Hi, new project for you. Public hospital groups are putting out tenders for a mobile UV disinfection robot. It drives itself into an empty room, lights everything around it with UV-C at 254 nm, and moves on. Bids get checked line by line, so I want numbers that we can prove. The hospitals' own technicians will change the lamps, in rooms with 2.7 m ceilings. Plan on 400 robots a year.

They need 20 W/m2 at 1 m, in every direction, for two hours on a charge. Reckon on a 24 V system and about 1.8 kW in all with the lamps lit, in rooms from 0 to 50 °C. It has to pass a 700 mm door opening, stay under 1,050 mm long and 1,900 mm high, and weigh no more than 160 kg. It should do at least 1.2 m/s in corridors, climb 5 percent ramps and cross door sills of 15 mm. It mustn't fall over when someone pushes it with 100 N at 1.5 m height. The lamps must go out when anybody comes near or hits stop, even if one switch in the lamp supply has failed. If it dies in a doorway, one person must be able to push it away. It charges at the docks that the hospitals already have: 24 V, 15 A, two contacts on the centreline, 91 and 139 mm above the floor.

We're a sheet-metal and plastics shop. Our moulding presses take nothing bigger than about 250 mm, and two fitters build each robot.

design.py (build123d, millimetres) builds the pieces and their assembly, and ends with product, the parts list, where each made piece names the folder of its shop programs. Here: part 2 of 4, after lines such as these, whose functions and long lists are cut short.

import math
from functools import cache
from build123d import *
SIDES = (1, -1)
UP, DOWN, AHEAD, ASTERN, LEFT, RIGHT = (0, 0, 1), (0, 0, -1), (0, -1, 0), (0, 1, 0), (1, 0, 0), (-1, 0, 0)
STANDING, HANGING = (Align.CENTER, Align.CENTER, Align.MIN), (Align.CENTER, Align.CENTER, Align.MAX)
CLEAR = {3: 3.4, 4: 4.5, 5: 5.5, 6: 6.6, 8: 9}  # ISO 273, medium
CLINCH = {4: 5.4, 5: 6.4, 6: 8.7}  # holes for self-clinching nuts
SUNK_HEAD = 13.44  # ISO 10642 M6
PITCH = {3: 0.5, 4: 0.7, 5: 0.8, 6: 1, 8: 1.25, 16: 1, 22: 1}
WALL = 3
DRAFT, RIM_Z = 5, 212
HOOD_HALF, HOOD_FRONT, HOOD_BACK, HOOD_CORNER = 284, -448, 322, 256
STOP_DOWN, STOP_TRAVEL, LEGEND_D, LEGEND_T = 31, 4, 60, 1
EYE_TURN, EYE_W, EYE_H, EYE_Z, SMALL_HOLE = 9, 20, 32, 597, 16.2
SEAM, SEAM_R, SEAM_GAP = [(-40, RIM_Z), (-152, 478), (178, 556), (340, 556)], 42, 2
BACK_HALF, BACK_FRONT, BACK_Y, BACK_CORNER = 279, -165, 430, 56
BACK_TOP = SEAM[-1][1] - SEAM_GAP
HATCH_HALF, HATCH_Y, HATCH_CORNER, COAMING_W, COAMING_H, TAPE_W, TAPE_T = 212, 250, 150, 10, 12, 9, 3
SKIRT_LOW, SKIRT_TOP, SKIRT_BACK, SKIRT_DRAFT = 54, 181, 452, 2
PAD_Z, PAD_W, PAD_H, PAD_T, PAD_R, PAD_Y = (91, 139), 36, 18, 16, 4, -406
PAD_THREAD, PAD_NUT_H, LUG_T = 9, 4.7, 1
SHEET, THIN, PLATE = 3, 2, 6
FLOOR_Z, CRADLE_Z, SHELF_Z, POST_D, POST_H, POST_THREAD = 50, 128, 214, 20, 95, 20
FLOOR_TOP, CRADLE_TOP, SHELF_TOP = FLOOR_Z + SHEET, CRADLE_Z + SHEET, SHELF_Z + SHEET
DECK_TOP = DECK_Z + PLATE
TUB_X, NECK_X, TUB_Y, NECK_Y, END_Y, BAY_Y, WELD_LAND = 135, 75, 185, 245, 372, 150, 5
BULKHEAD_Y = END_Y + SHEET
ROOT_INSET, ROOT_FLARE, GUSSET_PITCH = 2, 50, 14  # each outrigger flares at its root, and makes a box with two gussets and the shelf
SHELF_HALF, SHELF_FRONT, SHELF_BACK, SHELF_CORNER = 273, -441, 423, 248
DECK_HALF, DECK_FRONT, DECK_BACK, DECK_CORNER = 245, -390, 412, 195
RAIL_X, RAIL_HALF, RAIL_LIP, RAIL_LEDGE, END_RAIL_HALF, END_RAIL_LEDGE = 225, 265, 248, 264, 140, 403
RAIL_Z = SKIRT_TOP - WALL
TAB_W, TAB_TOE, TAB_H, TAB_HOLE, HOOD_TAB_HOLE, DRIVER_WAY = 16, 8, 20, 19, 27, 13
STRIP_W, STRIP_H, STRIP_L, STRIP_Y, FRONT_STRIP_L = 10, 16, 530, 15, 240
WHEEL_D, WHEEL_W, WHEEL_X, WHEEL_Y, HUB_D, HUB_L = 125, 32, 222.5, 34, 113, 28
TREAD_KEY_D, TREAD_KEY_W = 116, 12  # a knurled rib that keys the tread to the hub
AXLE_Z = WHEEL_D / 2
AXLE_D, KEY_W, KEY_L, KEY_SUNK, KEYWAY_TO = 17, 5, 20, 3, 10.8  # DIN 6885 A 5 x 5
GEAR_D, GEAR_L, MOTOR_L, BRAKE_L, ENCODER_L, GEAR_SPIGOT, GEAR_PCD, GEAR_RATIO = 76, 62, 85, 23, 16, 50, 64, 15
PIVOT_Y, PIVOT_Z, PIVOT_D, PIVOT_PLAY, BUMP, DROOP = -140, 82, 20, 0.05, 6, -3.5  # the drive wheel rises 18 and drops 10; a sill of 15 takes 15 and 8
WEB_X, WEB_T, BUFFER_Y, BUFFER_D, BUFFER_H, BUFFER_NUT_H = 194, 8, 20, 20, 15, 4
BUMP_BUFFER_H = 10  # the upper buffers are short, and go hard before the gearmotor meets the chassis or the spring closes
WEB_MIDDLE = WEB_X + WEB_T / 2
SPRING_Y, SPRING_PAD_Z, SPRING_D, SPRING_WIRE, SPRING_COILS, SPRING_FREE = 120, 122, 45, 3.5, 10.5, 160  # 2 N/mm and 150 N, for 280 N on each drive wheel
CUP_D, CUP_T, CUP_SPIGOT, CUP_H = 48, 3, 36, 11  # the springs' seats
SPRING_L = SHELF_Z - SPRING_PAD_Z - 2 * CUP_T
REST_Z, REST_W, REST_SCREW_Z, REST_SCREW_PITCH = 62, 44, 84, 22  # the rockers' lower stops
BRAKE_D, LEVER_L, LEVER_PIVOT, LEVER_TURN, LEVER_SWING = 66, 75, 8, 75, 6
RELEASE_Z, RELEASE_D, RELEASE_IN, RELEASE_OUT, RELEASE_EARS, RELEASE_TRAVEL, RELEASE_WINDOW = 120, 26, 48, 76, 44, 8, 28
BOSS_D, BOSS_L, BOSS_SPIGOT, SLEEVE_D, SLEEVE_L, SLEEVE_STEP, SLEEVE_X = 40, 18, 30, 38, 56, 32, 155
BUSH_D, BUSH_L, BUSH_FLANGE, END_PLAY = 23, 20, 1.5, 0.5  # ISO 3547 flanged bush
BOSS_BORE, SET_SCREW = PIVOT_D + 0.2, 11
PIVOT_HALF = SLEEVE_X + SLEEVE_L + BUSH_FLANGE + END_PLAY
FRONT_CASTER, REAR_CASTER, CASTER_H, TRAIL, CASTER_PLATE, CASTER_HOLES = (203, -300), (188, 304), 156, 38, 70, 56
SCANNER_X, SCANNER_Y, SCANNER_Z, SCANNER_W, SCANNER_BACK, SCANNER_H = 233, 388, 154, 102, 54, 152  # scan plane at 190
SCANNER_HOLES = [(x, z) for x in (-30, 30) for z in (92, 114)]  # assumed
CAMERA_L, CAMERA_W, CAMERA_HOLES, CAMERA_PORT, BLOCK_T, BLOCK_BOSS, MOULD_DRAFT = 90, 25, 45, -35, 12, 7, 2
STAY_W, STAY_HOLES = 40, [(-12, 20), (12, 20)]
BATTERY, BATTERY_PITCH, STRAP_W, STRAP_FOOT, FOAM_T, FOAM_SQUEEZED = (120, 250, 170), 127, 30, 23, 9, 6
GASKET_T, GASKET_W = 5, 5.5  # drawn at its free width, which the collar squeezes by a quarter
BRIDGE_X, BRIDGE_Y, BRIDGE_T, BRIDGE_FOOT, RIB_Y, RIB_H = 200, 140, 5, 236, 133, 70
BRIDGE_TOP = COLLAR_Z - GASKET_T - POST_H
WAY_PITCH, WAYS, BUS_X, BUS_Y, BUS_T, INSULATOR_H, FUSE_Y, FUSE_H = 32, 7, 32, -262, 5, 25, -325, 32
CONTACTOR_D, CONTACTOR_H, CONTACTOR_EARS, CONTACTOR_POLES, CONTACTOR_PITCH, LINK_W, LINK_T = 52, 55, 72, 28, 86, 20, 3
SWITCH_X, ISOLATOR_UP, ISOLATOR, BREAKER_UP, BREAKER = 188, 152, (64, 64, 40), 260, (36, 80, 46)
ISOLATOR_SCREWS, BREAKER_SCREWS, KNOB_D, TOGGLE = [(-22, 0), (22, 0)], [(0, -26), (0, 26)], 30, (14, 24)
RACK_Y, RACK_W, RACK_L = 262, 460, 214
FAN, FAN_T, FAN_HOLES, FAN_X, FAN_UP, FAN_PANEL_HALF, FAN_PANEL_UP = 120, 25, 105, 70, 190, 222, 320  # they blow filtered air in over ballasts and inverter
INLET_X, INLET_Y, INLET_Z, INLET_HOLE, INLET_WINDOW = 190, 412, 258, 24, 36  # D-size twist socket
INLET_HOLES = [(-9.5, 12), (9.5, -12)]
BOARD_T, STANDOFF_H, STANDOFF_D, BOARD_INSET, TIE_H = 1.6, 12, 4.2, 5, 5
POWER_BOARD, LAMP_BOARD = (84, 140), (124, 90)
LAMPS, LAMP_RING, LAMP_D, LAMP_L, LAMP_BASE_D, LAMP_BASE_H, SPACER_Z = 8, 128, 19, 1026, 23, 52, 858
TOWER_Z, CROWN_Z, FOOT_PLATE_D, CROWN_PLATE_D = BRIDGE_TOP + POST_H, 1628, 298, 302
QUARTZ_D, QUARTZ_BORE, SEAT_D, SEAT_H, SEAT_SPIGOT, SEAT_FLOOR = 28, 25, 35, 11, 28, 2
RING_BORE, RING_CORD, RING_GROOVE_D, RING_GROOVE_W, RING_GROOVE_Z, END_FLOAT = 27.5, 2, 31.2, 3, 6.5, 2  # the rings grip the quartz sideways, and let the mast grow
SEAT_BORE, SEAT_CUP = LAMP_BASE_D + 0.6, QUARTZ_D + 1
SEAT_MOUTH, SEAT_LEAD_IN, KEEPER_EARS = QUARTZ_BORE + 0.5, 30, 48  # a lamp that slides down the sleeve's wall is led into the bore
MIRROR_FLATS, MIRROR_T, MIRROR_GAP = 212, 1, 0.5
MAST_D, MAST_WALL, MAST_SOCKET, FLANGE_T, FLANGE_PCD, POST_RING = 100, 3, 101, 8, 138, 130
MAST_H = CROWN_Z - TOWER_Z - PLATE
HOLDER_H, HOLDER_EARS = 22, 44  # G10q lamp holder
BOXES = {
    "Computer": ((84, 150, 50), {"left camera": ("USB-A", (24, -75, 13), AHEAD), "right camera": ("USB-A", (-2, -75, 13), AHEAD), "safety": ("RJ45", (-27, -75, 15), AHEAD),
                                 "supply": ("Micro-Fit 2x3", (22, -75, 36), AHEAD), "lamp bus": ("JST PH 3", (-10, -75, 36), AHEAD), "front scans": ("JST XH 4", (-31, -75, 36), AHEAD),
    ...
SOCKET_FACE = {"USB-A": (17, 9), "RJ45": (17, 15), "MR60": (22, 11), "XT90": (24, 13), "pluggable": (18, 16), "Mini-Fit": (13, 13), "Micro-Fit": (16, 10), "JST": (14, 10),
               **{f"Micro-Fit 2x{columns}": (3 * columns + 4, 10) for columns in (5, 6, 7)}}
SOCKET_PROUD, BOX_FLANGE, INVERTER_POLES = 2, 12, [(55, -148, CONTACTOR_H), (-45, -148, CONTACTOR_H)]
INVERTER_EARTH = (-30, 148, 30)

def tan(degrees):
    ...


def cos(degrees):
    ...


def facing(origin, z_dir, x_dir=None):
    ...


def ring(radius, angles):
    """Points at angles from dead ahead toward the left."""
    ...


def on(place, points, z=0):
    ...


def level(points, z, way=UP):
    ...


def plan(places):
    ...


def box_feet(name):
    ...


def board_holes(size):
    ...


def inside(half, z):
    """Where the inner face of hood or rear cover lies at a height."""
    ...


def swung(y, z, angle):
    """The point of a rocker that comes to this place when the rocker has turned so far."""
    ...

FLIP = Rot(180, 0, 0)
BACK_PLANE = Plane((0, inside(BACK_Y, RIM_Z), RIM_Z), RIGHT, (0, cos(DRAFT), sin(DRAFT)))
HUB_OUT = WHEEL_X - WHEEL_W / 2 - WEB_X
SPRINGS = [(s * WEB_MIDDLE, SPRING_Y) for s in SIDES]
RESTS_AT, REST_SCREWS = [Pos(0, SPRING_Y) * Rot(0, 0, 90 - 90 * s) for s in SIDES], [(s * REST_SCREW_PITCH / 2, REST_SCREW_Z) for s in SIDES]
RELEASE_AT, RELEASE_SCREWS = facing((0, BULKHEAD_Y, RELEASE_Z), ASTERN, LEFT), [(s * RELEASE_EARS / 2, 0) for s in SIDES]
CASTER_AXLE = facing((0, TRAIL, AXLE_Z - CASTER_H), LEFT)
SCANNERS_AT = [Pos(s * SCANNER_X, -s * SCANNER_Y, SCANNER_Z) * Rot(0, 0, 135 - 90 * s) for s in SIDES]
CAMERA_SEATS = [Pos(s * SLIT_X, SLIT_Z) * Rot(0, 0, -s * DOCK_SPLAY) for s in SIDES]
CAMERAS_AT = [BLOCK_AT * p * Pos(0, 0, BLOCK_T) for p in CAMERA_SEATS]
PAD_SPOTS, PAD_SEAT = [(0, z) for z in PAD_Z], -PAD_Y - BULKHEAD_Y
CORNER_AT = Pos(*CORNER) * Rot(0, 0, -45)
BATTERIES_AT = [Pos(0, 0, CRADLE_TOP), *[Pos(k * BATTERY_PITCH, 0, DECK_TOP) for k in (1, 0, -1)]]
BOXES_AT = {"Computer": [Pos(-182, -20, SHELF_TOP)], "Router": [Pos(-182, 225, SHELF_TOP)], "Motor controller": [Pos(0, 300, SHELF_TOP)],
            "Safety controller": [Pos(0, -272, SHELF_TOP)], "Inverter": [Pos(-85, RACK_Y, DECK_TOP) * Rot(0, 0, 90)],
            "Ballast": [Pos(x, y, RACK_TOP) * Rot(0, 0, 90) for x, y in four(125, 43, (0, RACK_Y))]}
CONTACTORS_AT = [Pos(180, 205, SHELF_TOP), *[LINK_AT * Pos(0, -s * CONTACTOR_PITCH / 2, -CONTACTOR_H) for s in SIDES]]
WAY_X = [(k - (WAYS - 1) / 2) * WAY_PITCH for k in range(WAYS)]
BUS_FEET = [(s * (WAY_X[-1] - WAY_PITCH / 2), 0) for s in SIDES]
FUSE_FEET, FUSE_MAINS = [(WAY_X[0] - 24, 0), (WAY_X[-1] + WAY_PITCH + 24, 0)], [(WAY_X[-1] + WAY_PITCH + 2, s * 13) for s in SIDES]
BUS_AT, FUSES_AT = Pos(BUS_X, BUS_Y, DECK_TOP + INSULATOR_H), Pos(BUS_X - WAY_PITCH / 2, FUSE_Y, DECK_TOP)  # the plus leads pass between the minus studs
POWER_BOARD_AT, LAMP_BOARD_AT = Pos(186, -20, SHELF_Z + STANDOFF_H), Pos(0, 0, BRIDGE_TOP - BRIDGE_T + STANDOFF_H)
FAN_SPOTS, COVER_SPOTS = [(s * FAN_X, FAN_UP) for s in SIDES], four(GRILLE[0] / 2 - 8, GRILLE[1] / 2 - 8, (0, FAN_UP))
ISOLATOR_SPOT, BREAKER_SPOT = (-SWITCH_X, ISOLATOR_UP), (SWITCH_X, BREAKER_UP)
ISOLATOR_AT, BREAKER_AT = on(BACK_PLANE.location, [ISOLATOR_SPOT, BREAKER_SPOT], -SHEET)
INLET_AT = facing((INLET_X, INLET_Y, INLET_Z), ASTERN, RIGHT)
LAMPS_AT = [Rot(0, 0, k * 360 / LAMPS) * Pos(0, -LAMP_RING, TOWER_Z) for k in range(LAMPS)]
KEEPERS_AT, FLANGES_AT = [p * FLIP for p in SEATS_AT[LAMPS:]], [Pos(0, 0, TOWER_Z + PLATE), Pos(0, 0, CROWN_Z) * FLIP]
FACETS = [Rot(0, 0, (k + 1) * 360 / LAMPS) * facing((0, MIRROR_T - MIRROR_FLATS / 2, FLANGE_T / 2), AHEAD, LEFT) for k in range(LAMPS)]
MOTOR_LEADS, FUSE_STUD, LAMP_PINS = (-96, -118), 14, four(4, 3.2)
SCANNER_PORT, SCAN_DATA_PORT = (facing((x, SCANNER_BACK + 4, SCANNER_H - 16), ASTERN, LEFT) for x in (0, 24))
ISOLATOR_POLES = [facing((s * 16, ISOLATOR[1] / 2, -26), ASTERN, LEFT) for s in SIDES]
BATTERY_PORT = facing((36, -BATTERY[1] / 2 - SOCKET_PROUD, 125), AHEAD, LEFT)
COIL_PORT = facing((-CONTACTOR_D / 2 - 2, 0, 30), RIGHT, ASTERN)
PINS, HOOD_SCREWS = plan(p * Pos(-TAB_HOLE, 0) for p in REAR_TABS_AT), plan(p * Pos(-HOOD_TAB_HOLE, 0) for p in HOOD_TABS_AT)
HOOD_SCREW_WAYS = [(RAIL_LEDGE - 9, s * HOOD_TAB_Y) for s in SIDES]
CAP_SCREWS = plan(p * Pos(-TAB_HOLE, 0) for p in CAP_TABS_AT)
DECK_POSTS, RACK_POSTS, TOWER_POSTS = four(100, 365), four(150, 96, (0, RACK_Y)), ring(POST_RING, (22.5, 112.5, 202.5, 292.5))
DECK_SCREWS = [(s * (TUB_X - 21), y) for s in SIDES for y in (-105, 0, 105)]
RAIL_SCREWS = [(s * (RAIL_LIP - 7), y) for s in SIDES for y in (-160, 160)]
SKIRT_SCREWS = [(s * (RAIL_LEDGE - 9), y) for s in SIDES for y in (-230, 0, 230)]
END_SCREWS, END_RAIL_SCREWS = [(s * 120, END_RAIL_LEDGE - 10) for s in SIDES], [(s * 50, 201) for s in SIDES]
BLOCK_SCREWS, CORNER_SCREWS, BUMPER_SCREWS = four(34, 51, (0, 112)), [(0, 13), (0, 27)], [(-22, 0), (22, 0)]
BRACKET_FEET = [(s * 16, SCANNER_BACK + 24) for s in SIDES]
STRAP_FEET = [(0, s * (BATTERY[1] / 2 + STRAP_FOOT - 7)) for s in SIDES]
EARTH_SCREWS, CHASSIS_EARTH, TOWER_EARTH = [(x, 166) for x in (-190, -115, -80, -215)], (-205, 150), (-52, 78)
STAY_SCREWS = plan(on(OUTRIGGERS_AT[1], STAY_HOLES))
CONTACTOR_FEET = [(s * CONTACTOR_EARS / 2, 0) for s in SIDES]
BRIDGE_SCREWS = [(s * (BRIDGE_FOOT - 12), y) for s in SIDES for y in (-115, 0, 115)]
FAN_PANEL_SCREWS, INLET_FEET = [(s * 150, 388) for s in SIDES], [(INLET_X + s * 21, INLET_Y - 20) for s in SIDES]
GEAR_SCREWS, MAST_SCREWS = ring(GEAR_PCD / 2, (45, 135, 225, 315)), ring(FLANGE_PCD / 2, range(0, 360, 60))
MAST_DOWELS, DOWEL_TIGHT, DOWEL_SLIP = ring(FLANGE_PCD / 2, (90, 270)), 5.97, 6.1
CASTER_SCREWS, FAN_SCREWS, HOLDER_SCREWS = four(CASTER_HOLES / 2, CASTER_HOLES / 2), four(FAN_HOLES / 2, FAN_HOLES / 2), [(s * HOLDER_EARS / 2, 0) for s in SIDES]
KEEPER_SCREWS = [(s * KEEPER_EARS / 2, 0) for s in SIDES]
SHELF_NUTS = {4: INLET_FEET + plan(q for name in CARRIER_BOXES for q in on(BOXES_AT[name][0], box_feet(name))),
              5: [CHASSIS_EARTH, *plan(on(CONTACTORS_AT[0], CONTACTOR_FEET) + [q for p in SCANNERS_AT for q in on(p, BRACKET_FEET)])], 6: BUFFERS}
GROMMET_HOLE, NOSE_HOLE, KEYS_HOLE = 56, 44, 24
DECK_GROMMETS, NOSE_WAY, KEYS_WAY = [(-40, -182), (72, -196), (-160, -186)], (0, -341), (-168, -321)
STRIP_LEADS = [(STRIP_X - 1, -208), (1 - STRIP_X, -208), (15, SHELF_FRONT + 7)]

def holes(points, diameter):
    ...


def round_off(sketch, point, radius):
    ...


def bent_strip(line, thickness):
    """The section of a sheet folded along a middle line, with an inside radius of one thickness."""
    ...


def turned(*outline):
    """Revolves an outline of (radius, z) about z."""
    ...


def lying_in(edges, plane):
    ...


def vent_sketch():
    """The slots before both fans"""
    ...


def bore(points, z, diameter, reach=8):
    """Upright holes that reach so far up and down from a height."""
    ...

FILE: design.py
def make_shelf():
    """Carries the carrier's electronics and roofs the scanners' slot."""
    with BuildPart() as shelf:
        with BuildSketch() as outline:
            with Locations((0, (SHELF_FRONT + SHELF_BACK) / 2)):
                Rectangle(2 * SHELF_HALF, SHELF_BACK - SHELF_FRONT)
            for s in SIDES:
                round_off(outline, (s * SHELF_HALF, SHELF_FRONT), SHELF_CORNER)
                round_off(outline, (s * SHELF_HALF, SHELF_BACK), BACK_CORNER - 4)
            with Locations(*[p * Pos(0, SCANNER_BACK + 1, -SCANNER_Z) for p in SCANNERS_AT]):
                RectangleRounded(SCANNER_W + 6, 200, 2, align=(Align.CENTER, Align.MAX), mode=Mode.SUBTRACT)
            RectangleRounded(2 * TUB_X + 1, 2 * BAY_Y + 6, 6, mode=Mode.SUBTRACT)
            holes([NOSE_WAY], NOSE_HOLE)
            holes([KEYS_WAY], KEYS_HOLE)
            with Locations(*[Pos(x, y) * Rot(0, 0, out) for (x, y), out in zip(STRIP_LEADS, (0, 180, -90))]), Locations((10, 0)):
                SlotCenterToCenter(20, 7, mode=Mode.SUBTRACT)
            holes(DECK_POSTS, CLEAR[8])
            holes(SKIRT_SCREWS + STAY_SCREWS + [(x, s * y) for x, y in END_SCREWS for s in SIDES], DRIVER_WAY)
            holes(RAIL_SCREWS + plan(on(CORNER_AT, CORNER_SCREWS)), CLEAR[4])
            holes(plan(on(POWER_BOARD_AT, board_holes(POWER_BOARD))), STANDOFF_D)
            holes(PINS, 6)
            holes(HOOD_SCREWS, CLEAR[5])
            holes(SPRINGS, CLINCH[5])
            for size, points in SHELF_NUTS.items():
                holes(points, CLINCH[size])
        extrude(amount=SHEET)
    return shelf.part


def caster_pad(x, y):
    """Its root spans the wall from the fold to the bulkhead, which take a knock on the caster."""
    half, root = CASTER_PLATE / 2, NECK_X - x
    fold, end = NECK_Y + ROOT_INSET - abs(y), END_Y - ROOT_INSET - abs(y)
    with BuildPart() as pad:
        with BuildSketch():
            Polygon((root, fold), (root + ROOT_FLARE, -half), (half, -half), (half, half), (root + ROOT_FLARE, half), (root, end), align=None)
            fillet(vertices().sort_by(Axis.X)[2:], 3)
        extrude(amount=PLATE)
        bore(CASTER_SCREWS, 0, 6)
    return pad.part


def make_caster_outrigger():
    with BuildPart() as outrigger:
        add(caster_pad(*FRONT_CASTER))
        bore(STAY_HOLES, 0, 4)
    return outrigger.part


def make_rear_outrigger():
    return caster_pad(*REAR_CASTER)


def make_outrigger_gusset():
    with BuildPart() as gusset:
        with BuildSketch():
            Rectangle(RAIL_X - NECK_X - 2, SHELF_Z - CASTER_H - PLATE, align=Align.MIN)
            chamfer(vertices().group_by(Axis.X)[0], 6)
        extrude(amount=SHEET / 2, both=True)
    return gusset.part


def make_shaft_boss():
    inner = BOSS_BORE / 2
    with BuildPart() as boss:
        turned((inner + 0.5, -SHEET), (BOSS_SPIGOT / 2 - 0.5, -SHEET), (BOSS_SPIGOT / 2, 0.5 - SHEET), (BOSS_SPIGOT / 2, 0), (BOSS_D / 2, 0), (BOSS_D / 2, BOSS_L - 1),
               (BOSS_D / 2 - 1, BOSS_L), (inner + 0.5, BOSS_L), (inner, BOSS_L - 0.5), (inner, 0.5 - SHEET))
        with Locations(facing((0, 0, SET_SCREW), RIGHT)):
            Cylinder(3, BOSS_D, align=STANDING, mode=Mode.SUBTRACT)
    return boss.part


def make_pivot_shaft():
    with BuildPart() as shaft:
        Cylinder((PIVOT_D - PIVOT_PLAY) / 2, 2 * PIVOT_HALF)
        chamfer(shaft.edges().filter_by(GeomType.CIRCLE), 1)
        for s in SIDES:
            blind_thread(facing((0, 0, s * PIVOT_HALF), (0, 0, s)), 8, POST_THREAD)
    return shaft.part


def blind_thread(mouth, size, depth):
    """A tapped hole, with the drill's three pitches under it."""
    with Locations(mouth):
        Cylinder(size / 2, depth, align=HANGING, mode=Mode.SUBTRACT)
        Cylinder(round(size - PITCH[size], 1) / 2, depth + 3 * PITCH[size], align=HANGING, mode=Mode.SUBTRACT)


def make_post():
    with BuildPart() as post:
        Cylinder(POST_D / 2, POST_H, align=STANDING)
        chamfer(post.edges().filter_by(GeomType.CIRCLE), 0.5)
        for mouth in (Pos(0, 0, POST_H), FLIP):
            blind_thread(mouth, 8, POST_THREAD)
    return post.part


def make_deck():
    with BuildPart() as deck:
        with BuildSketch() as outline:
            with Locations((0, (DECK_FRONT + DECK_BACK) / 2)):
                Rectangle(2 * DECK_HALF, DECK_BACK - DECK_FRONT)
            for s in SIDES:
                round_off(outline, (s * DECK_HALF, DECK_FRONT), DECK_CORNER)
                round_off(outline, (s * DECK_HALF, DECK_BACK), 40)
            holes(DECK_GROMMETS, GROMMET_HOLE)
            holes(DECK_POSTS + RACK_POSTS, CLEAR[8])
            holes(BRIDGE_SCREWS + plan(on(BUS_AT, BUS_FEET)), 6)
            holes(FAN_PANEL_SCREWS + plan(on(FUSES_AT, FUSE_FEET) + [q for p in BATTERIES_AT[1:] for q in on(p, STRAP_FEET)] + [q for p in CONTACTORS_AT[1:] for q in on(p, CONTACTOR_FEET)]), 5)
            holes(plan(on(BOXES_AT["Inverter"][0], box_feet("Inverter"))), 4)
        extrude(amount=PLATE)
        with Locations(*level(DECK_SCREWS, PLATE)):
            CounterSinkHole(CLEAR[6] / 2, SUNK_HEAD / 2, counter_sink_angle=90)
    return deck.part


def make_side_rail():
    """Closes the back of the scanners' slot, and carries a side skirt."""
    web, low, high = RAIL_X + THIN / 2, RAIL_Z - THIN / 2, SHELF_Z - THIN / 2
    with BuildPart() as rail:
        with BuildSketch(Plane.XZ):
            add(bent_strip([(RAIL_LIP, high), (web, high), (web, low), (RAIL_LEDGE, low)], THIN))
        extrude(amount=RAIL_HALF, both=True)
        bore(RAIL_SCREWS, high, CLINCH[4])
        bore(SKIRT_SCREWS, low, CLINCH[4])
        bore(HOOD_SCREW_WAYS, low, DRIVER_WAY)
    return rail.part


def make_end_rail():
    web, low = BULKHEAD_Y + THIN / 2, RAIL_Z - THIN / 2
    with BuildPart() as rail:
        with BuildSketch(Plane.YZ):
            add(bent_strip([(web, SHELF_Z - 3), (web, low), (END_RAIL_LEDGE, low)], THIN))
        extrude(amount=END_RAIL_HALF, both=True)
        bore(END_SCREWS, low, CLINCH[4])
        with BuildSketch(Plane.XZ.offset(-web)), Locations(*END_RAIL_SCREWS):
            Circle(CLEAR[4] / 2)
        extrude(amount=THIN, both=True, mode=Mode.SUBTRACT)
    return rail.part


def make_scanner_bracket():
    upright, foot = SCANNER_BACK + SHEET / 2, SHELF_TOP - SCANNER_Z + SHEET / 2
    with BuildPart() as bracket:
        with BuildSketch(Plane.YZ):
            add(bent_strip([(upright, SCANNER_HOLES[-1][1] + 10), (upright, foot), (BRACKET_FEET[0][1] + 11, foot)], SHEET))
        extrude(amount=40, both=True)
        bore(BRACKET_FEET, foot, CLEAR[6])
        with BuildSketch(Plane.XZ.offset(-upright)), Locations(*SCANNER_HOLES):
            SlotOverall(CLEAR[5] + 3, CLEAR[5], rotation=90)  # for levelling the scan plane
        extrude(amount=SHEET, both=True, mode=Mode.SUBTRACT)
    return bracket.part


def dock_block_form(inset):
    """A tray with a tower for each charging pad."""
    with BuildPart() as form:
        with BuildSketch():
            Polygon((64, SKIRT_LOW + 1), (94, RAIL_Z - 9), (-94, RAIL_Z - 9), (-64, SKIRT_LOW + 1), align=None)
            fillet(vertices(), 8)
            if inset:
                offset(amount=-inset)
        extrude(amount=BLOCK_T - inset, taper=MOULD_DRAFT)
        grow = WALL + PAD_SEAT * tan(MOULD_DRAFT) - inset
        with BuildSketch(), Locations(*PAD_SPOTS):
            RectangleRounded(PAD_W + 2 * grow, PAD_H + 2 * grow, PAD_R + grow)
        extrude(amount=PAD_SEAT + WALL - 2 * inset, taper=MOULD_DRAFT)
        fillet(lying_in(form.edges(), Plane.XY.offset(BLOCK_T - inset)), 1)
        if not inset:
            with BuildSketch(Plane.XY.offset(PAD_SEAT)), Locations(*PAD_SPOTS):
                RectangleRounded(PAD_W + 0.6, PAD_H + 0.6, PAD_R)
            extrude(amount=WALL, mode=Mode.SUBTRACT)
    return form.part


def make_dock_block():
    """Insulates the two charging pads, and sets the cameras at their slant."""
    with BuildPart() as block:
        add(dock_block_form(0))
        add(dock_block_form(WALL), mode=Mode.SUBTRACT)
        for points, hole, end, root in ((BLOCK_SCREWS, CLEAR[4] + 0.3, 0, BLOCK_T), (PAD_SPOTS, CLEAR[5], -BLOCK_BOSS, PAD_SEAT)):
            length = root - end
            with Locations(*[(x, y, end) for x, y in points]):
                Cone(hole / 2 + 2, hole / 2 + 2 + length * tan(1), length - 1, align=STANDING)
                Cone(hole / 2, hole / 2 + length * tan(0.6), length, align=STANDING, mode=Mode.SUBTRACT)
        with BuildSketch(Plane.XY.offset(BLOCK_T)), Locations(*CAMERA_SEATS):
            with Locations(*[(0, s * CAMERA_HOLES / 2) for s in SIDES]):
                Circle(CLEAR[3] / 2 + 0.1)
            with Locations((0, CAMERA_PORT)):
                RectangleRounded(17, 12, 3)
        extrude(amount=-WALL, mode=Mode.SUBTRACT)
    return block.part


def make_charging_pad():
    with BuildPart() as pad:
        with BuildSketch():
            RectangleRounded(PAD_W, PAD_H, PAD_R)
        extrude(amount=-PAD_T)
        blind_thread(Pos(), 5, PAD_THREAD)
    return pad.part


def make_inlet_bracket():
    upright, foot = INLET_Y - SHEET / 2, SHELF_TOP + SHEET / 2
    with BuildPart() as bracket:
        with BuildSketch(Plane.YZ.offset(INLET_X)):
            add(bent_strip([(upright, INLET_Z + 22), (upright, foot), (INLET_FEET[0][1] - 8, foot)], SHEET))
        extrude(amount=29, both=True)
        bore(INLET_FEET, foot, CLEAR[4])
        with BuildSketch(INLET_AT):
            Circle(INLET_HOLE / 2)
            with Locations(*INLET_HOLES):
                Circle(1.5)
        extrude(amount=-SHEET, mode=Mode.SUBTRACT)
    return bracket.part


# Rockers and drive wheels. The chassis stands on its four casters; each drive wheel trails on a rocker that a spring presses to the floor.


def make_rocker_web():
    nose, heel, pad, tail = PIVOT_Y - 25, AXLE_Z - 44, SPRING_PAD_Z - PLATE, SPRING_Y + CUP_D / 2
    corners = [(nose, PIVOT_Z - 25, 24), (WHEEL_Y - 80, PIVOT_Z - 25, 30), (WHEEL_Y - 20, heel, 43), (WHEEL_Y + 42, heel, 42),
               *[(*swung(y, REST_Z + BUFFER_H, DROOP), radius) for y, radius in ((WHEEL_Y + 52, 16), (tail, 4))], (tail, pad, 0), (tail - CUP_D - 8, pad, 6),
               *[(*swung(BUFFER_Y + s * BUFFER_D, SHELF_Z - BUFFER_NUT_H - BUMP_BUFFER_H, BUMP), 10) for s in SIDES], (nose, PIVOT_Z + 17, 24)]
    with BuildPart() as web:
        with BuildSketch() as outline:
            Polygon(*[(y, z) for y, z, _ in corners], align=None)
            for y, z, radius in corners:
                if radius:
                    round_off(outline, (y, z), radius)
            holes([(WHEEL_Y, AXLE_Z)], GEAR_SPIGOT + 0.3)
            holes([(WHEEL_Y + y, AXLE_Z + z) for y, z in GEAR_SCREWS], CLEAR[5])
            holes([(PIVOT_Y, PIVOT_Z)], SLEEVE_STEP + 0.3)
            with Locations((WHEEL_Y - 64, PIVOT_Z + 34)):
                SlotOverall(110, 40, rotation=24, mode=Mode.SUBTRACT)
        extrude(amount=WEB_T / 2, both=True)
    return web.part


def make_rocker_pad():
    with BuildPart() as pad:
        with BuildSketch():
            RectangleRounded(CUP_D, CUP_D, 6)
            holes([(0, 0)], 5)
        extrude(amount=-PLATE)
    return pad.part


def make_spring_seat():
    inner, spigot = CLEAR[5] / 2, CUP_SPIGOT / 2
    with BuildPart() as seat:
        turned((inner, 0), (CUP_D / 2, 0), (CUP_D / 2, CUP_T), (spigot, CUP_T), (spigot, CUP_H - 2), (spigot - 2, CUP_H), (inner, CUP_H))
    return seat.part


def make_rocker_spring():
    return annulus(SPRING_D, SPRING_D - 2 * SPRING_WIRE, SPRING_L)


def make_rocker_stop():
    """Bolted to the wall once the rocker has been pushed up against its spring"""
    upright, leg = TUB_X + PLATE / 2, REST_Z - PLATE / 2
    with BuildPart() as stop:
        with BuildSketch(Plane.XZ):
            add(bent_strip([(upright, REST_SCREW_Z + 12), (upright, leg), (WEB_MIDDLE + 13, leg)], PLATE))
        extrude(amount=REST_W / 2, both=True)
        bore([(WEB_MIDDLE, 0)], leg, 6)
        with BuildSketch(Plane.YZ.offset(TUB_X)), Locations(*REST_SCREWS):
            Circle(CLEAR[6] / 2)
        extrude(amount=PLATE, mode=Mode.SUBTRACT)
    return stop.part


def make_rocker_sleeve():
    step, inner = WEB_X - SLEEVE_X, BUSH_D / 2
    with BuildPart() as sleeve:
        turned((inner + 0.5, 0), (SLEEVE_D / 2 - 1, 0), (SLEEVE_D / 2, 1), (SLEEVE_D / 2, step), (SLEEVE_STEP / 2, step), (SLEEVE_STEP / 2, SLEEVE_L - 1),
               (SLEEVE_STEP / 2 - 1, SLEEVE_L), (inner + 0.5, SLEEVE_L), (inner, SLEEVE_L - 0.5), (inner, 0.5))
    return sleeve.part


def tread_key():
    return Pos(0, 0, (WHEEL_W - TREAD_KEY_W) / 2) * annulus(TREAD_KEY_D, HUB_D - 2, TREAD_KEY_W)


def make_wheel_hub():
    inner, rim = AXLE_D / 2, HUB_D / 2
    with BuildPart() as hub:
        turned((inner + 0.5, 0), (rim, 0), (rim, WHEEL_W), (rim - 6, WHEEL_W), (rim - 10, HUB_L), (inner + 0.5, HUB_L), (inner, HUB_L - 0.5), (inner, 0.5))
        add(tread_key())
        Box(KEYWAY_TO, KEY_W, WHEEL_W, align=(Align.MIN, Align.CENTER, Align.MIN), mode=Mode.SUBTRACT)
    return hub.part


def make_drive_tyre():
    with BuildPart() as tyre:
        with BuildSketch(Plane.XZ):
            with BuildLine():
                shoulders = Polyline((AXLE_Z - 2, 0), (HUB_D / 2, 0), (HUB_D / 2, WHEEL_W), (AXLE_Z - 2, WHEEL_W))
                ThreePointArc(shoulders @ 1, (AXLE_Z, WHEEL_W / 2), shoulders @ 0)
            make_face()
        revolve(axis=Axis.Z)
        add(tread_key(), mode=Mode.SUBTRACT)
    return tyre.part


# Upper frame


def make_battery_strap():
    """A hoop over the pack's length, with an ear down each flank."""
    width, length, height = BATTERY
    x, y, z = (width + THIN) / 2 + 0.5, (length + THIN) / 2 + 0.5, height + FOAM_SQUEEZED + THIN / 2
    half = [(y, z), (y, THIN / 2), (y + STRAP_FOOT, THIN / 2)]
    with BuildPart() as strap:
        with BuildSketch(Plane.YZ):
            add(bent_strip([(-a, b) for a, b in half[::-1]] + half, THIN))
        extrude(amount=STRAP_W / 2, both=True)
        with BuildSketch(Plane.XZ):
            add(bent_strip([(-x, z - 22), (-x, z), (x, z), (x, z - 22)], THIN))
        extrude(amount=STRAP_W, both=True)
        bore(STRAP_FEET, 0, CLEAR[6])
    return strap.part


def make_tower_bridge():
    half = [(BRIDGE_X - BRIDGE_T / 2, BRIDGE_TOP - BRIDGE_T / 2), (BRIDGE_X - BRIDGE_T / 2, DECK_TOP + BRIDGE_T / 2), (BRIDGE_FOOT, DECK_TOP + BRIDGE_T / 2)]
    with BuildPart() as bridge:
        with BuildSketch(Plane.XZ):
            add(bent_strip([(-x, z) for x, z in half[::-1]] + half, BRIDGE_T))
        extrude(amount=BRIDGE_Y, both=True)
        bore(BRIDGE_SCREWS, DECK_TOP, 7.5)
        bore(TOWER_POSTS, BRIDGE_TOP, CLEAR[8])
        bore(board_holes(LAMP_BOARD), BRIDGE_TOP, STANDOFF_D)
    return bridge.part


def make_bridge_rib():
    x = BRIDGE_X - BRIDGE_T
    half = [(x - 60, -RIB_H + 25), (x - 10, -RIB_H), (x, -RIB_H), (x, -6), (x - 6, 0)]
    with BuildPart() as rib:
        with BuildSketch():
            Polygon(*half, *[(-a, b) for a, b in half[::-1]], align=None)
        extrude(amount=SHEET / 2, both=True)
    return rib.part


def make_ballast_plate():
    with BuildPart() as plate:
        with BuildSketch():
            with Locations((0, RACK_Y)):
                RectangleRounded(RACK_W, RACK_L, 12)
            holes(RACK_POSTS, CLEAR[8])
            holes(EARTH_SCREWS, 5)
            holes(plan(q for p in BOXES_AT["Ballast"] for q in on(p, box_feet("Ballast"))), 4)
        extrude(amount=PLATE)
    return plate.part


def make_fan_panel():
    foot = DECK_TOP + SHEET / 2
    top = BACK_PLANE.from_local_coords((0, FAN_PANEL_UP, -SHEET / 2))
    with BuildPart() as panel:
        with BuildSketch(Plane.YZ):
            add(bent_strip([(top.Y, top.Z), (inside(BACK_Y, foot) - SHEET / 2 / cos(DRAFT), foot), (FAN_PANEL_SCREWS[0][1] - 10, foot)], SHEET))
        extrude(amount=FAN_PANEL_HALF, both=True)
        fillet([e for e in panel.edges() if abs(e.length - SHEET) < 0.01 and e.center().Z > top.Z - 1], 12)
        bore(FAN_PANEL_SCREWS, foot, CLEAR[6])
        with BuildSketch(BACK_PLANE):
            add(vent_sketch())
            for middles, points, size in ((FAN_SPOTS, FAN_SCREWS, 4), ([ISOLATOR_SPOT], ISOLATOR_SCREWS, CLEAR[4]), ([BREAKER_SPOT], BREAKER_SCREWS, CLEAR[3])):
                with Locations(*middles), Locations(*points):
                    Circle(size / 2)
            with Locations(ISOLATOR_SPOT):
                Circle(KNOB_D / 2 + 0.5)
            with Locations(BREAKER_SPOT):
                RectangleRounded(TOGGLE[0] + 1, TOGGLE[1] + 1, 2)
            with Locations(*COVER_SPOTS):
                Circle(CLINCH[4] / 2)
        extrude(amount=SHEET + 1, both=True, mode=Mode.SUBTRACT)
    return panel.part


def make_busbar():
    with BuildPart() as bar:
        with BuildSketch():
            RectangleRounded(WAYS * WAY_PITCH - 8, 20, 3)
            holes([(x, 0) for x in WAY_X], 6)
            holes(BUS_FEET, CLEAR[6])
        extrude(amount=BUS_T)
    return bar.part


def make_contactor_link():
    with BuildPart() as link:
        with BuildSketch():
            SlotCenterToCenter(CONTACTOR_PITCH - CONTACTOR_POLES, LINK_W)
            holes([(s * (CONTACTOR_PITCH - CONTACTOR_POLES) / 2, 0) for s in SIDES], CLEAR[8])
        extrude(amount=LINK_T)
    return link.part

def bare_board(size):
    with BuildPart() as board:
        with BuildSketch():
            Rectangle(*size)
            holes(board_holes(size), 3.2)
        extrude(amount=BOARD_T)
    return board.part


def make_power_board():
    return bare_board(POWER_BOARD)


def make_lamp_board():
    return bare_board(LAMP_BOARD)


# Tower


def octagon(apothem, radius):
    with BuildSketch() as outline:
        RegularPolygon(apothem, LAMPS, major_radius=False, rotation=180 / LAMPS)
        fillet(outline.vertices(), radius)
    return outline.sketch


def lamp_plate(diameter, patterns):
    with BuildPart() as plate:
        with BuildSketch():
            Circle(diameter / 2)
            holes([(0, 0)], MAST_D - 30)
            holes(MAST_SCREWS, CLEAR[8])
            holes(MAST_DOWELS, DOWEL_SLIP)
            for points, size in patterns:
                holes(points, size)
        extrude(amount=-PLATE)
    return plate.part


def make_lower_lamp_plate():
    return lamp_plate(FOOT_PLATE_D, [(plan(LAMPS_AT), SEAT_SPIGOT + 0.3), (TOWER_POSTS, CLEAR[8]), ([TOWER_EARTH], 5), (plan(q for p in LAMPS_AT for q in on(p, HOLDER_SCREWS)), 3)])


def make_upper_lamp_plate():
    """Sleeves and their upper seats go in through it one by one, after it has been bolted on."""
    return lamp_plate(CROWN_PLATE_D, [(plan(LAMPS_AT), SEAT_D + 0.3), ([(x, -y) for x, y in CAP_SCREWS], CLEAR[5]), (plan(q for p in LAMPS_AT for q in on(p, KEEPER_SCREWS)), 3)])


def make_seat_keeper():
    with BuildPart() as keeper:
        with BuildSketch():
            SlotOverall(KEEPER_EARS + 10, SEAT_D + 1)
            holes([(0, 0)], SEAT_SPIGOT + 1)
            holes(KEEPER_SCREWS, CLEAR[3])
        extrude(amount=THIN)
    return keeper.part


def make_reflector():
    """Half of the eight-sided mirror; each facet faces a lamp, and is screwed to both flanges behind that lamp's seats."""
    corners = [Vector(p) for p in ring((MIRROR_FLATS - MIRROR_T) / 2 / cos(180 / LAMPS), [(k + 0.5) * 360 / LAMPS for k in range(LAMPS // 2 + 1)])]
    for end, beside in ((0, 1), (-1, -2)):
        corners[end] += (corners[beside] - corners[end]).normalized() * MIRROR_GAP
    with BuildPart() as reflector:
        with BuildSketch(Plane.XY.offset(MIRROR_GAP)):
            add(bent_strip(corners, MIRROR_T))
        extrude(amount=MAST_H - 2 * MIRROR_GAP)
        with BuildSketch(*FACETS[:LAMPS // 2]), Locations((0, 0), (0, MAST_H - FLANGE_T)):
            SlotOverall(CLEAR[3] + 2, CLEAR[3] + 0.4)
        extrude(amount=2 * MIRROR_T, both=True, mode=Mode.SUBTRACT)
    return reflector.part


def make_mast_tube():
    with BuildPart() as tube:
        with BuildSketch():
            Circle(MAST_D / 2)
            holes([(0, 0)], MAST_D - 2 * MAST_WALL)
        extrude(amount=MAST_H - FLANGE_T)
    return tube.part


def make_mast_flange():
    """The tube bottoms in its socket; both flanges lie on a flat of the octagon while they are welded"""
    with BuildPart() as flange:
        with BuildSketch():
            add(octagon(MIRROR_FLATS / 2 - MIRROR_T, 10))
            holes([(0, 0)], MAST_D - 2 * MAST_WALL - 2)
            holes(MAST_SCREWS, 8)
            holes(MAST_DOWELS, DOWEL_TIGHT)
            holes([TOWER_EARTH], CLEAR[8])
        extrude(amount=FLANGE_T)
        bore([(0, 0)], FLANGE_T, MAST_SOCKET, FLANGE_T / 2)
        for facet in FACETS:
            blind_thread(facet, 3, FLANGE_T)
    return flange.part


def make_sleeve_seat():
    inner, mouth, cup = SEAT_BORE / 2, SEAT_MOUTH / 2, SEAT_CUP / 2
    with BuildPart() as seat:
        turned((inner, 1 - PLATE), (inner + 0.5, 0.5 - PLATE), (SEAT_SPIGOT / 2 - 0.5, 0.5 - PLATE), (SEAT_SPIGOT / 2, 1 - PLATE), (SEAT_SPIGOT / 2, 0), (SEAT_D / 2, 0), (SEAT_D / 2, SEAT_H - 0.5),
               (SEAT_D / 2 - 0.5, SEAT_H), (cup + 0.5, SEAT_H), (cup, SEAT_H - 0.5), (cup, SEAT_FLOOR), (mouth, SEAT_FLOOR), (inner, SEAT_FLOOR - (mouth - inner) / tan(SEAT_LEAD_IN)))
        with Locations((0, 0, RING_GROOVE_Z)):
            Cylinder(RING_GROOVE_D / 2, RING_GROOVE_W, align=STANDING, mode=Mode.SUBTRACT)
    return seat.part


def make_collar_gasket():
    return annulus(FOOT_PLATE_D + 2 * GASKET_W, FOOT_PLATE_D, GASKET_T)


def make_battery_pad():
    with BuildPart() as pad:
        with BuildSketch():
            RectangleRounded(STRAP_W - 2, BATTERY[1] - 30, 3)
        extrude(amount=FOAM_T)
    return pad.part


# Bought parts


def annulus(outer, inner, height):
    with BuildPart() as part:
        with BuildSketch():
            Circle(outer / 2)
            holes([(0, 0)], inner)
        extrude(amount=height)
    return part.part


def rod(diameter, length):
    with BuildPart() as part:
        with BuildSketch():
            Circle(diameter / 2)
        extrude(amount=length)
        chamfer(part.edges().filter_by(GeomType.CIRCLE), 0.5)
    return part.part


def hex_socket(z, across, depth):
    with BuildSketch(Plane.XY.offset(z)) as socket:
        RegularPolygon(across / 2, 6, major_radius=False)
    extrude(socket.sketch, amount=-depth, mode=Mode.SUBTRACT)


def make_button_screw(size=4, length=8):
    """ISO 7380."""
    head, high, key = {3: (5.7, 1.65, 2), 4: (7.6, 2.2, 2.5), 5: (9.5, 2.75, 3), 6: (10.5, 3.3, 4), 8: (14, 4.4, 5)}[size]
    with BuildPart() as screw:
        with BuildSketch(Plane.XZ):
            with BuildLine():
                line = Polyline((0.62 * key, high), (0, high), (0, -length), (size / 2 - 0.4, -length), (size / 2, 0.4 - length), (size / 2, 0), (head / 2, 0), (head / 2, 0.15 * high))
                RadiusArc(line @ 0, line @ 1, 0.65 * head)
            make_face()
        revolve(axis=Axis.Z)
        hex_socket(high, key, 0.6 * high)
    return screw.part


def make_countersunk_screw():
    """ISO 10642 M6 x 14."""
    with BuildPart() as screw:
        turned((0, 0), (0, -14), (2.4, -14), (3, -13.4), (3, -3.72), (6.72, 0))
        hex_socket(0, 4, 2.5)
    return screw.part


def make_set_screw():
    with BuildPart() as screw:
        add(rod(6, -10))
        hex_socket(0, 3, 3)
    return screw.part


def make_nut(size=5, across=8, height=PAD_NUT_H):
    with BuildPart() as nut:
        with BuildSketch():
            RegularPolygon(across / 2, 6, major_radius=False, rotation=30)
            holes([(0, 0)], size)
        extrude(amount=height)
    return nut.part


def make_lock_nut(size=6):
    """ISO 10511."""
    across, hexagon, height = {4: (7, 3.2, 5), 6: (10, 5.2, 7), 8: (13, 6.8, 9.2)}[size]
    with BuildPart() as nut:
        add(make_nut(size, across, hexagon))
        turned((size / 2, hexagon), (0.47 * across, hexagon), (0.4 * across, height), (size / 2, height))
    return nut.part


def make_clinch_nut(size=4):
    body, height = {4: (7.9, 2), 5: (8.7, 2), 6: (11, BUFFER_NUT_H)}[size]
    with BuildPart() as nut:
        turned((size / 2, -0.9), (CLINCH[size] / 2, -0.9), (CLINCH[size] / 2, 0), (body / 2, 0), (body / 2, height), (size / 2, height))
    return nut.part


def make_clinch_stud(size=6, length=16):
    with BuildPart() as stud:  # its ribbed head sinks flush into the sheet
        turned((0, 0), (size / 2, 0), (size / 2, length - 0.5), (size / 2 - 0.5, length), (0, length))
    return stud.part


def make_key():
    with BuildPart() as key:
        with BuildSketch(Plane.YZ.offset(AXLE_D / 2 - KEY_SUNK)), Locations((0, HUB_OUT + HUB_L / 2)):
            SlotOverall(KEY_L, KEY_W, rotation=90)
        extrude(amount=KEY_W)
    return key.part


def make_bush():
    with BuildPart() as bush:
        turned((PIVOT_D / 2, BUSH_FLANGE), (PIVOT_D / 2, -BUSH_L), (BUSH_D / 2 - 0.4, -BUSH_L), (BUSH_D / 2, 1 - BUSH_L), (BUSH_D / 2, 0), (15, 0), (15, BUSH_FLANGE))
    return bush.part


def make_buffer(height=BUFFER_H):
    with BuildPart() as buffer:
        turned((0, 6), (0, -height), (BUFFER_D / 2, -height), (BUFFER_D / 2, 0), (3, 0), (3, 6))
    return buffer.part


def make_gearbox():
    """The gearmotor's parts lie along z, with the mounting face at 0."""
    with BuildPart() as case:
        turned((21, 5), (21, -28), (19, -28), (19, -30), (31, -30), (31, 4 - GEAR_L), (8, 4 - GEAR_L), (8, -GEAR_L), (GEAR_D / 2, -GEAR_L), (GEAR_D / 2, 0),
               (GEAR_SPIGOT / 2, 0), (GEAR_SPIGOT / 2, 4.5), (GEAR_SPIGOT / 2 - 0.5, 5))
        bore(GEAR_SCREWS, 0, 5, 13)
    return case.part


def make_output_shaft():
    end = HUB_OUT + HUB_L - 1
    with BuildPart() as shaft:
        turned((0, end), (0, -40), (7, -40), (7, -54), (30, -54), (30, -32), (13, -32), (13, -28), (10, -28), (10, HUB_OUT), (AXLE_D / 2 - 0.01, HUB_OUT),
               (AXLE_D / 2 - 0.01, end - 0.5), (AXLE_D / 2 - 0.5, end))
        add(make_key(), mode=Mode.SUBTRACT)
        bore([(0, 0)], end, 6, 17)
    return shaft.part


def make_drive_motor():
    front, back = -GEAR_L, -GEAR_L - MOTOR_L
    with BuildPart() as motor:
        turned((5.05, front), (5.05, front - 10), (21.5, front - 10), (21.5, back + 10), (5.05, back + 10), (5.05, back), (GEAR_D / 2 - 3, back), (GEAR_D / 2 - 1, back + 2), (GEAR_D / 2 - 1, front))
        with Locations((GEAR_D / 2, 0, sum(MOTOR_LEADS) / 2)):
            Box(12, 20, 40)
    return motor.part


def make_motor_rotor():
    front, back = -GEAR_L - 12, -GEAR_L - MOTOR_L + 12
    tail = -GEAR_L - MOTOR_L - BRAKE_L - 10
    with BuildPart() as rotor:
        turned((0, -41), (0, tail), (5, tail), (5, back), (21, back), (21, front), (5, front), (5, -56), (6.5, -56), (6.5, -41))
    return rotor.part


def make_motor_brake():
    """With the pins of its release lever, and an arm for the cable's sheath."""
    with BuildPart() as brake:
        Cylinder(BRAKE_D / 2, BRAKE_L, align=STANDING)
        with Locations(facing((0, 0, LEVER_PIVOT), ASTERN)):
            Cylinder(2, BRAKE_D + 10)
        with BuildSketch(Plane.XY.offset(BRAKE_L)):
            SlotCenterPoint((LEVER_L / 2, 0), (LEVER_L, 0), 14)
        extrude(amount=-SHEET)
        bore([(0, 0)], 0, 10.4, BRAKE_L)
        bore([(LEVER_L, 0)], BRAKE_L, 2)
    return brake.part


def make_brake_lever():
    with BuildPart() as lever:
        with BuildSketch(Plane.XY.offset(LEVER_PIVOT)):
            Circle(BRAKE_D / 2 + 4.5)
            with Locations((-5, 0)):
                Rectangle(BRAKE_D, 2 * BRAKE_D, align=(Align.MAX, Align.CENTER), mode=Mode.SUBTRACT)
        extrude(amount=4, both=True)
        with BuildSketch(Plane.XY.offset(LEVER_PIVOT)):
            SlotCenterPoint((LEVER_L / 2, 0), (LEVER_L, 0), 10)
        extrude(amount=2, both=True)
        bore([(0, 0)], LEVER_PIVOT, BRAKE_D + 2)
        bore([(LEVER_L, 0)], LEVER_PIVOT, 2)
        with Locations(facing((0, 0, LEVER_PIVOT), ASTERN)):
            Cylinder(2.05, 2 * BRAKE_D, mode=Mode.SUBTRACT)
    return lever.part


def make_brake_release():
    with BuildPart() as body:
        with BuildSketch():
            SlotOverall(RELEASE_EARS + 12, RELEASE_D + 6)
            holes(RELEASE_SCREWS, CLEAR[4])
        extrude(amount=THIN)
        Cylinder(RELEASE_D / 2, RELEASE_IN, align=HANGING)
        Cylinder(8, RELEASE_OUT, align=STANDING)
        bore([(0, 0)], RELEASE_OUT, 8.1, 50)
    return body.part


def make_brake_release_knob():
    with BuildPart() as knob:
        turned((0, 18), (0, -50), (4, -50), (4, 0), (6, 0), (6, 10), (RELEASE_D / 2, 12), (RELEASE_D / 2, 18))
        fillet(knob.edges().filter_by(GeomType.CIRCLE).sort_by(Axis.Z)[-1], 3)
    return knob.part


def make_motor_encoder():
    with BuildPart() as encoder:
        turned((0, -12), (0, -ENCODER_L), (23, -ENCODER_L), (25, 2 - ENCODER_L), (25, 0), (5.5, 0), (5.5, -12))
    return encoder.part


def make_caster_plate():
    with BuildPart() as plate:
        with BuildSketch():
            RectangleRounded(CASTER_PLATE, CASTER_PLATE, 8)
            holes(CASTER_SCREWS, CLEAR[6])
        extrude(amount=-SHEET)
        Cylinder(27, 11, align=HANGING)
        Cylinder(8, 22, align=HANGING)
    return plate.part


def make_caster_fork():
    axle = (TRAIL, AXLE_Z - CASTER_H)
    with BuildPart() as fork:
        with BuildSketch(Plane.YZ) as cheek:
            Polygon((-24, -22), (axle[0] - 14, axle[1] - 15), (axle[0] + 18, axle[1] - 15), (axle[0] + 22, -40), (30, -22), align=None)
            fillet(cheek.vertices().sort_by(Axis.Y)[:3], 14)
        extrude(amount=WHEEL_W / 2 + 6, both=True)
        with Locations((0, 0, -27)):
            Box(WHEEL_W + 4, 200, 200, align=HANGING, mode=Mode.SUBTRACT)
        turned((0, -26), (29, -26), (29, -14), (26, -11.1), (0, -11.1))
        bore([(0, 0)], 0, 16.1, 22.1)
        with Locations(CASTER_AXLE):
            Cylinder(6, WHEEL_W + 16)
    return fork.part


def make_caster_wheel():
    half = [(6.05, WHEEL_W / 2 + 1.9), (14, WHEEL_W / 2 + 1.9), (18, WHEEL_W / 2 - 1), (46, WHEEL_W / 2 - 3), (48, WHEEL_W / 2), (AXLE_Z, WHEEL_W / 2)]
    with BuildPart() as wheel:
        turned(*[(r, -z) for r, z in half], *half[::-1])
        fillet(wheel.edges().filter_by(GeomType.CIRCLE).sort_by(SortBy.RADIUS)[-2:], 10)
    return wheel.part


def make_laser_scanner():
    """Hangs head down, and looks along -y."""
    head = 58
    with BuildPart() as scanner:
        turned((0, 0), (36, 0), (44, 6), (45, 16), (43, 17), (45, 31), (50, head), (0, head))
        with BuildSketch(Plane.XY.offset(head)):
            Circle(SCANNER_W / 2)
            Rectangle(SCANNER_W, SCANNER_BACK, align=(Align.CENTER, Align.MIN))
        extrude(amount=SCANNER_H - head)
        chamfer(scanner.edges().group_by(Axis.Z)[-1], 4)
        with Locations(*[facing((x, SCANNER_BACK, z), ASTERN) for x, z in SCANNER_HOLES]):
            Cylinder(2.5, 9, align=HANGING, mode=Mode.SUBTRACT)
        with Locations(SCANNER_PORT, SCAN_DATA_PORT):
            Cylinder(7, 4, align=HANGING)
    return scanner.part


def make_depth_camera():
    with BuildPart() as camera:
        with BuildSketch():
            RectangleRounded(CAMERA_W, CAMERA_L, 11)
        extrude(amount=CAMERA_W)
        bore([(0, s * CAMERA_HOLES / 2) for s in SIDES], 0, 3, 7)
        bore([(0, y) for y in (-32, -16, 16, 32)], CAMERA_W, 9, 1)
    return camera.part


def make_box(name="Computer"):
    """A bought unit in a flanged case, with its sockets."""
    (width, length, height), sockets = BOXES[name]
    with BuildPart() as case:
        with BuildSketch():
            RectangleRounded(width, length + 2 * BOX_FLANGE, 3)
            holes(box_feet(name), CLEAR[4])
        extrude(amount=THIN)
        Box(width, length, height, align=STANDING)
        chamfer(case.edges().group_by(Axis.Z)[-1], 1.5)
        for plug, at, out in sockets.values():
            with Locations(facing(at, out, socket_row(out))):
                Box(*SOCKET_FACE.get(plug, SOCKET_FACE[plug.split()[0]]), SOCKET_PROUD, align=STANDING)
        if name in ("Computer", "Motor controller"):
            with Locations((0, 0, height)), GridLocations(10, 0, int(width / 10) - 1, 1):
                Box(5, length - 16, 8, mode=Mode.SUBTRACT)
        if name == "Inverter":
            with Locations((0, 0, height)), GridLocations(0, 12, 1, int(length / 12) - 1):  # its fins lie along the fans' stream
                Box(width, 9, 44, mode=Mode.SUBTRACT)
            for poles, size in ((INVERTER_POLES, 8), ([INVERTER_EARTH], 6)):
                with Locations(*poles):
                    Box(18, 30, 14, align=HANGING)
                    Cylinder(size / 2, 14, align=STANDING)
    return case.part


def socket_row(out):
    return ASTERN if out in (LEFT, RIGHT) else LEFT


def make_battery():
    with BuildPart() as battery:
        Box(*BATTERY, align=STANDING)
        fillet(battery.edges(), 4)
        with Locations(BATTERY_PORT):
            Box(38, 19, SOCKET_PROUD, align=HANGING)
    return battery.part


def make_contactor():
    with BuildPart() as contactor:
        with BuildSketch():
            SlotOverall(CONTACTOR_EARS + 14, 16)
            holes(CONTACTOR_FEET, CLEAR[5])
        extrude(amount=4)
        turned((0, 0), (CONTACTOR_D / 2, 0), (CONTACTOR_D / 2, CONTACTOR_H - 2), (CONTACTOR_D / 2 - 2, CONTACTOR_H), (0, CONTACTOR_H))
        with Locations(*[(0, s * CONTACTOR_POLES / 2, CONTACTOR_H) for s in SIDES]):
            Cylinder(4, 14, align=STANDING)
        with Locations(COIL_PORT):
            Box(*SOCKET_FACE["JST"], 5, align=HANGING)
    return contactor.part


def make_fuse_block():
    """Two buses, each with a main stud: one behind the four batteries' fuses, one behind the three loads'."""
    with BuildPart() as block:
        with BuildSketch():
            with Locations((WAY_PITCH / 2, 0)):
                RectangleRounded(FUSE_FEET[1][0] - FUSE_FEET[0][0] + 14, 24, 5)
            holes(FUSE_FEET, CLEAR[5])
        extrude(amount=4)
        with Locations((WAY_PITCH / 2, 0)):
            Box((WAYS + 1) * WAY_PITCH, 50, FUSE_H, align=STANDING)
        with Locations(*[(x, FUSE_STUD, FUSE_H) for x in WAY_X]):
            Cylinder(3, 12, align=STANDING)
            with Locations((0, -24)):
                Box(14, 22, 8, align=STANDING)
        with Locations(*[(x, y, FUSE_H) for x, y in FUSE_MAINS]):
            Cylinder(4, 14, align=STANDING)
    return block.part


def make_terminal_cap(across=10):
    """Pushed over a nut, whose corners it grips."""
    inner = across / 2 / cos(30) - 0.2
    with BuildPart() as cap:
        turned((inner, 2), (inner + 1.2, 2), (inner + 1.2, 14), (inner, 15.5), (0, 15.5), (0, 14), (inner, 14))
    return cap.part


def make_battery_isolator():
    with BuildPart() as isolator:
        Box(*ISOLATOR, align=HANGING)
        fillet(isolator.edges().filter_by(Axis.Z), 5)
        Cylinder(KNOB_D / 2, SHEET + 2, align=STANDING)
        with BuildSketch():
            SlotOverall(KNOB_D - 1, 9, rotation=90)
        extrude(amount=SHEET + 16)
        bore(ISOLATOR_SCREWS, 0, 4)
        with Locations(*ISOLATOR_POLES):
            Cylinder(4, 14, align=STANDING)
    return isolator.part


def make_mains_breaker():
    with BuildPart() as breaker:
        Box(*BREAKER, align=HANGING)
        with BuildSketch():
            RectangleRounded(*TOGGLE, 2)
        extrude(amount=SHEET + 1)
        with Locations((0, 4)):
            Box(TOGGLE[0] - 4, 6, SHEET + 10, align=STANDING)
        bore(BREAKER_SCREWS, 0, 3)
    return breaker.part


def make_insulator():
    with BuildPart() as insulator:
        with BuildSketch():
            RegularPolygon(9.5, 6, major_radius=False, rotation=30)
        extrude(amount=INSULATOR_H)
        Cylinder(3, PLATE, align=HANGING)
        bore([(0, 0)], INSULATOR_H, 6)
    return insulator.part


def make_fan():
    with BuildPart() as fan:
        with BuildSketch():
            RectangleRounded(FAN, FAN, 6)
            holes([(0, 0)], FAN - 5)
            holes(FAN_SCREWS, CLEAR[4])
            Circle(22)
        extrude(amount=FAN_T)
        with PolarLocations(39, 4):
            Box(40, 5, 3, align=STANDING)
        with Locations((0, 0, 14)), PolarLocations(37, 7):
            Box(35, 24, 1.5, rotation=(40, 0, 0))
    return fan.part


def make_charge_socket():
    with BuildPart() as socket:
        with BuildSketch():
            RectangleRounded(26, 31, 3.5)
            holes(INLET_HOLES, CLEAR[3])
        extrude(amount=3)
        Cylinder(INLET_HOLE / 2 - 0.2, 26, align=HANGING)
        with Locations((0, 0, 3)):
            add(annulus(20, 11, -20), mode=Mode.SUBTRACT)
    return socket.part


def make_grommet(hole=GROMMET_HOLE, panel=PLATE):
    r = hole / 2
    with BuildPart() as grommet:
        turned((r - 3, -2), (r + 3, -2), (r + 3, 0), (r, 0), (r, panel), (r + 3, panel), (r + 3, panel + 2), (r - 3, panel + 2))
    return grommet.part


def make_tie_mount():
    with BuildPart() as mount:
        Box(19, 19, 1.5, align=STANDING)
        Box(10, 8, TIE_H, align=STANDING)
        with Locations((0, 0, 1.5)):
            Box(5, 8, 2, align=STANDING, mode=Mode.SUBTRACT)
    return mount.part


def make_side_light_strip():
    with BuildPart() as strip:
        Box(STRIP_W, STRIP_L, STRIP_H, align=HANGING)
        fillet(strip.edges().filter_by(Axis.Y).group_by(Axis.Z)[0], 3)
    return strip.part


def make_front_light_strip():
    """Bent to follow the shelf's nose."""
    with BuildPart() as strip:
        with BuildSketch():
            RectangleRounded(2 * SHELF_HALF, -2 * SHELF_FRONT, SHELF_CORNER)
            RectangleRounded(2 * (SHELF_HALF - STRIP_W), -2 * (SHELF_FRONT + STRIP_W), SHELF_CORNER - STRIP_W, mode=Mode.SUBTRACT)
            with Locations((0, SHELF_FRONT)):
                Rectangle(FRONT_STRIP_L, 200, mode=Mode.INTERSECT)
        extrude(amount=-STRIP_H)
    return strip.part


def make_push_button(thread=22):
    r = thread / 2
    with BuildPart() as button:
        turned((0, 2), (0, -28), (r - 2, -28), (r - 2, -14), (r, -14), (r, 0), (r + 2, 0), (r + 2, 1), (r, 3), (r - 2, 3), (r - 2.5, 1), (r - 3, 2))
    return button.part


def make_stop_switch():
    with BuildPart() as switch:
        turned((0, -6), (0, -36), (10, -36), (10, -14), (11, -14), (11, 0), (14, 0), (13, 7), (6.05, 7), (6.05, -6))
    return switch.part


def make_stop_button():
    with BuildPart() as head:
        turned((0, 26), (0, STOP_TRAVEL - 6), (6, STOP_TRAVEL - 6), (6, 7 + STOP_TRAVEL), (12, 7 + STOP_TRAVEL), (15, 17), (15, 26))
        fillet(head.edges().filter_by(GeomType.CIRCLE).sort_by(Axis.Z)[-1], 5)
    return head.part


def make_presence_sensor():
    with BuildPart() as sensor:
        with BuildSketch():
            SlotOverall(EYE_H, EYE_W, rotation=90)
        extrude(amount=2.5)
        fillet(sensor.edges().group_by(Axis.Z)[-1], 2)
        Cylinder(8, 12, align=HANGING)
    return sensor.part


def make_tablet_contact():
    with BuildPart() as contact:
        turned((0, 1), (0, -12), (8, -12), (8, 0), (10, 0), (9.5, 1))
        with Locations((-3, 0), (3, 0)):
            Cylinder(1, 2, align=STANDING)
    return contact.part


def make_seam_tape():
    """Lies on the rear cover's level top, under the hood's edge"""
    drawn_in = (BACK_TOP + TAPE_T - RIM_Z) * tan(DRAFT)
    with BuildPart() as tape:
        with BuildSketch():
            for inset, mode in ((drawn_in, Mode.ADD), (drawn_in + TAPE_W, Mode.SUBTRACT)):
                RectangleRounded(2 * (HOOD_HALF - inset), 2 * (HOOD_BACK - inset), HOOD_CORNER - inset, mode=mode)
            with Locations((0, SEAM[2][0] + 25)):
                Rectangle(2 * HOOD_HALF, HOOD_BACK, align=(Align.CENTER, Align.MIN), mode=Mode.INTERSECT)
        extrude(amount=TAPE_T)
    return tape.part


def make_lamp_holder():
    with BuildPart() as holder:
        with BuildSketch():
            SlotOverall(HOLDER_EARS + 10, 10)
            holes(HOLDER_SCREWS, CLEAR[3])
        extrude(amount=-3)
        Cylinder(12, HOLDER_H, align=HANGING)
        bore(LAMP_PINS, 0, 2.4, 9)
    return holder.part


def make_lamp_base():
    with BuildPart() as base:
        add(rod(LAMP_BASE_D, LAMP_BASE_H))
        with Locations(*LAMP_PINS):
            Cylinder(1.2, 7, align=HANGING)
    return base.part


def make_o_ring():
    with BuildPart() as seal:
        Torus((RING_BORE + RING_CORD) / 2, RING_CORD / 2)
    return seal.part


# Button head screws by size and length, and by the job that they do

CROWN_TOP = CROWN_Z + PLATE
SCREWS = {
    (3, 8): {"power board": on(POWER_BOARD_AT, board_holes(POWER_BOARD), BOARD_T), "lamp board": on(LAMP_BOARD_AT, board_holes(LAMP_BOARD), BOARD_T),
             "inlet": on(INLET_AT, INLET_HOLES, 3), "holders": [q * FLIP for p in LAMPS_AT for q in on(p, HOLDER_SCREWS, -3)],
             "cameras": [p * Pos(0, s * CAMERA_HOLES / 2, -WALL) * FLIP for p in CAMERAS_AT for s in SIDES], "breaker": on(BREAKER_AT, BREAKER_SCREWS, SHEET),
             "keepers": [q for p in KEEPERS_AT for q in on(p, KEEPER_SCREWS, THIN)],
             **{f"facet {k}": on(FLANGES_AT[0] * p, [(0, 0), (0, MAST_H - FLANGE_T)], MIRROR_T) for k, p in enumerate(FACETS)}},
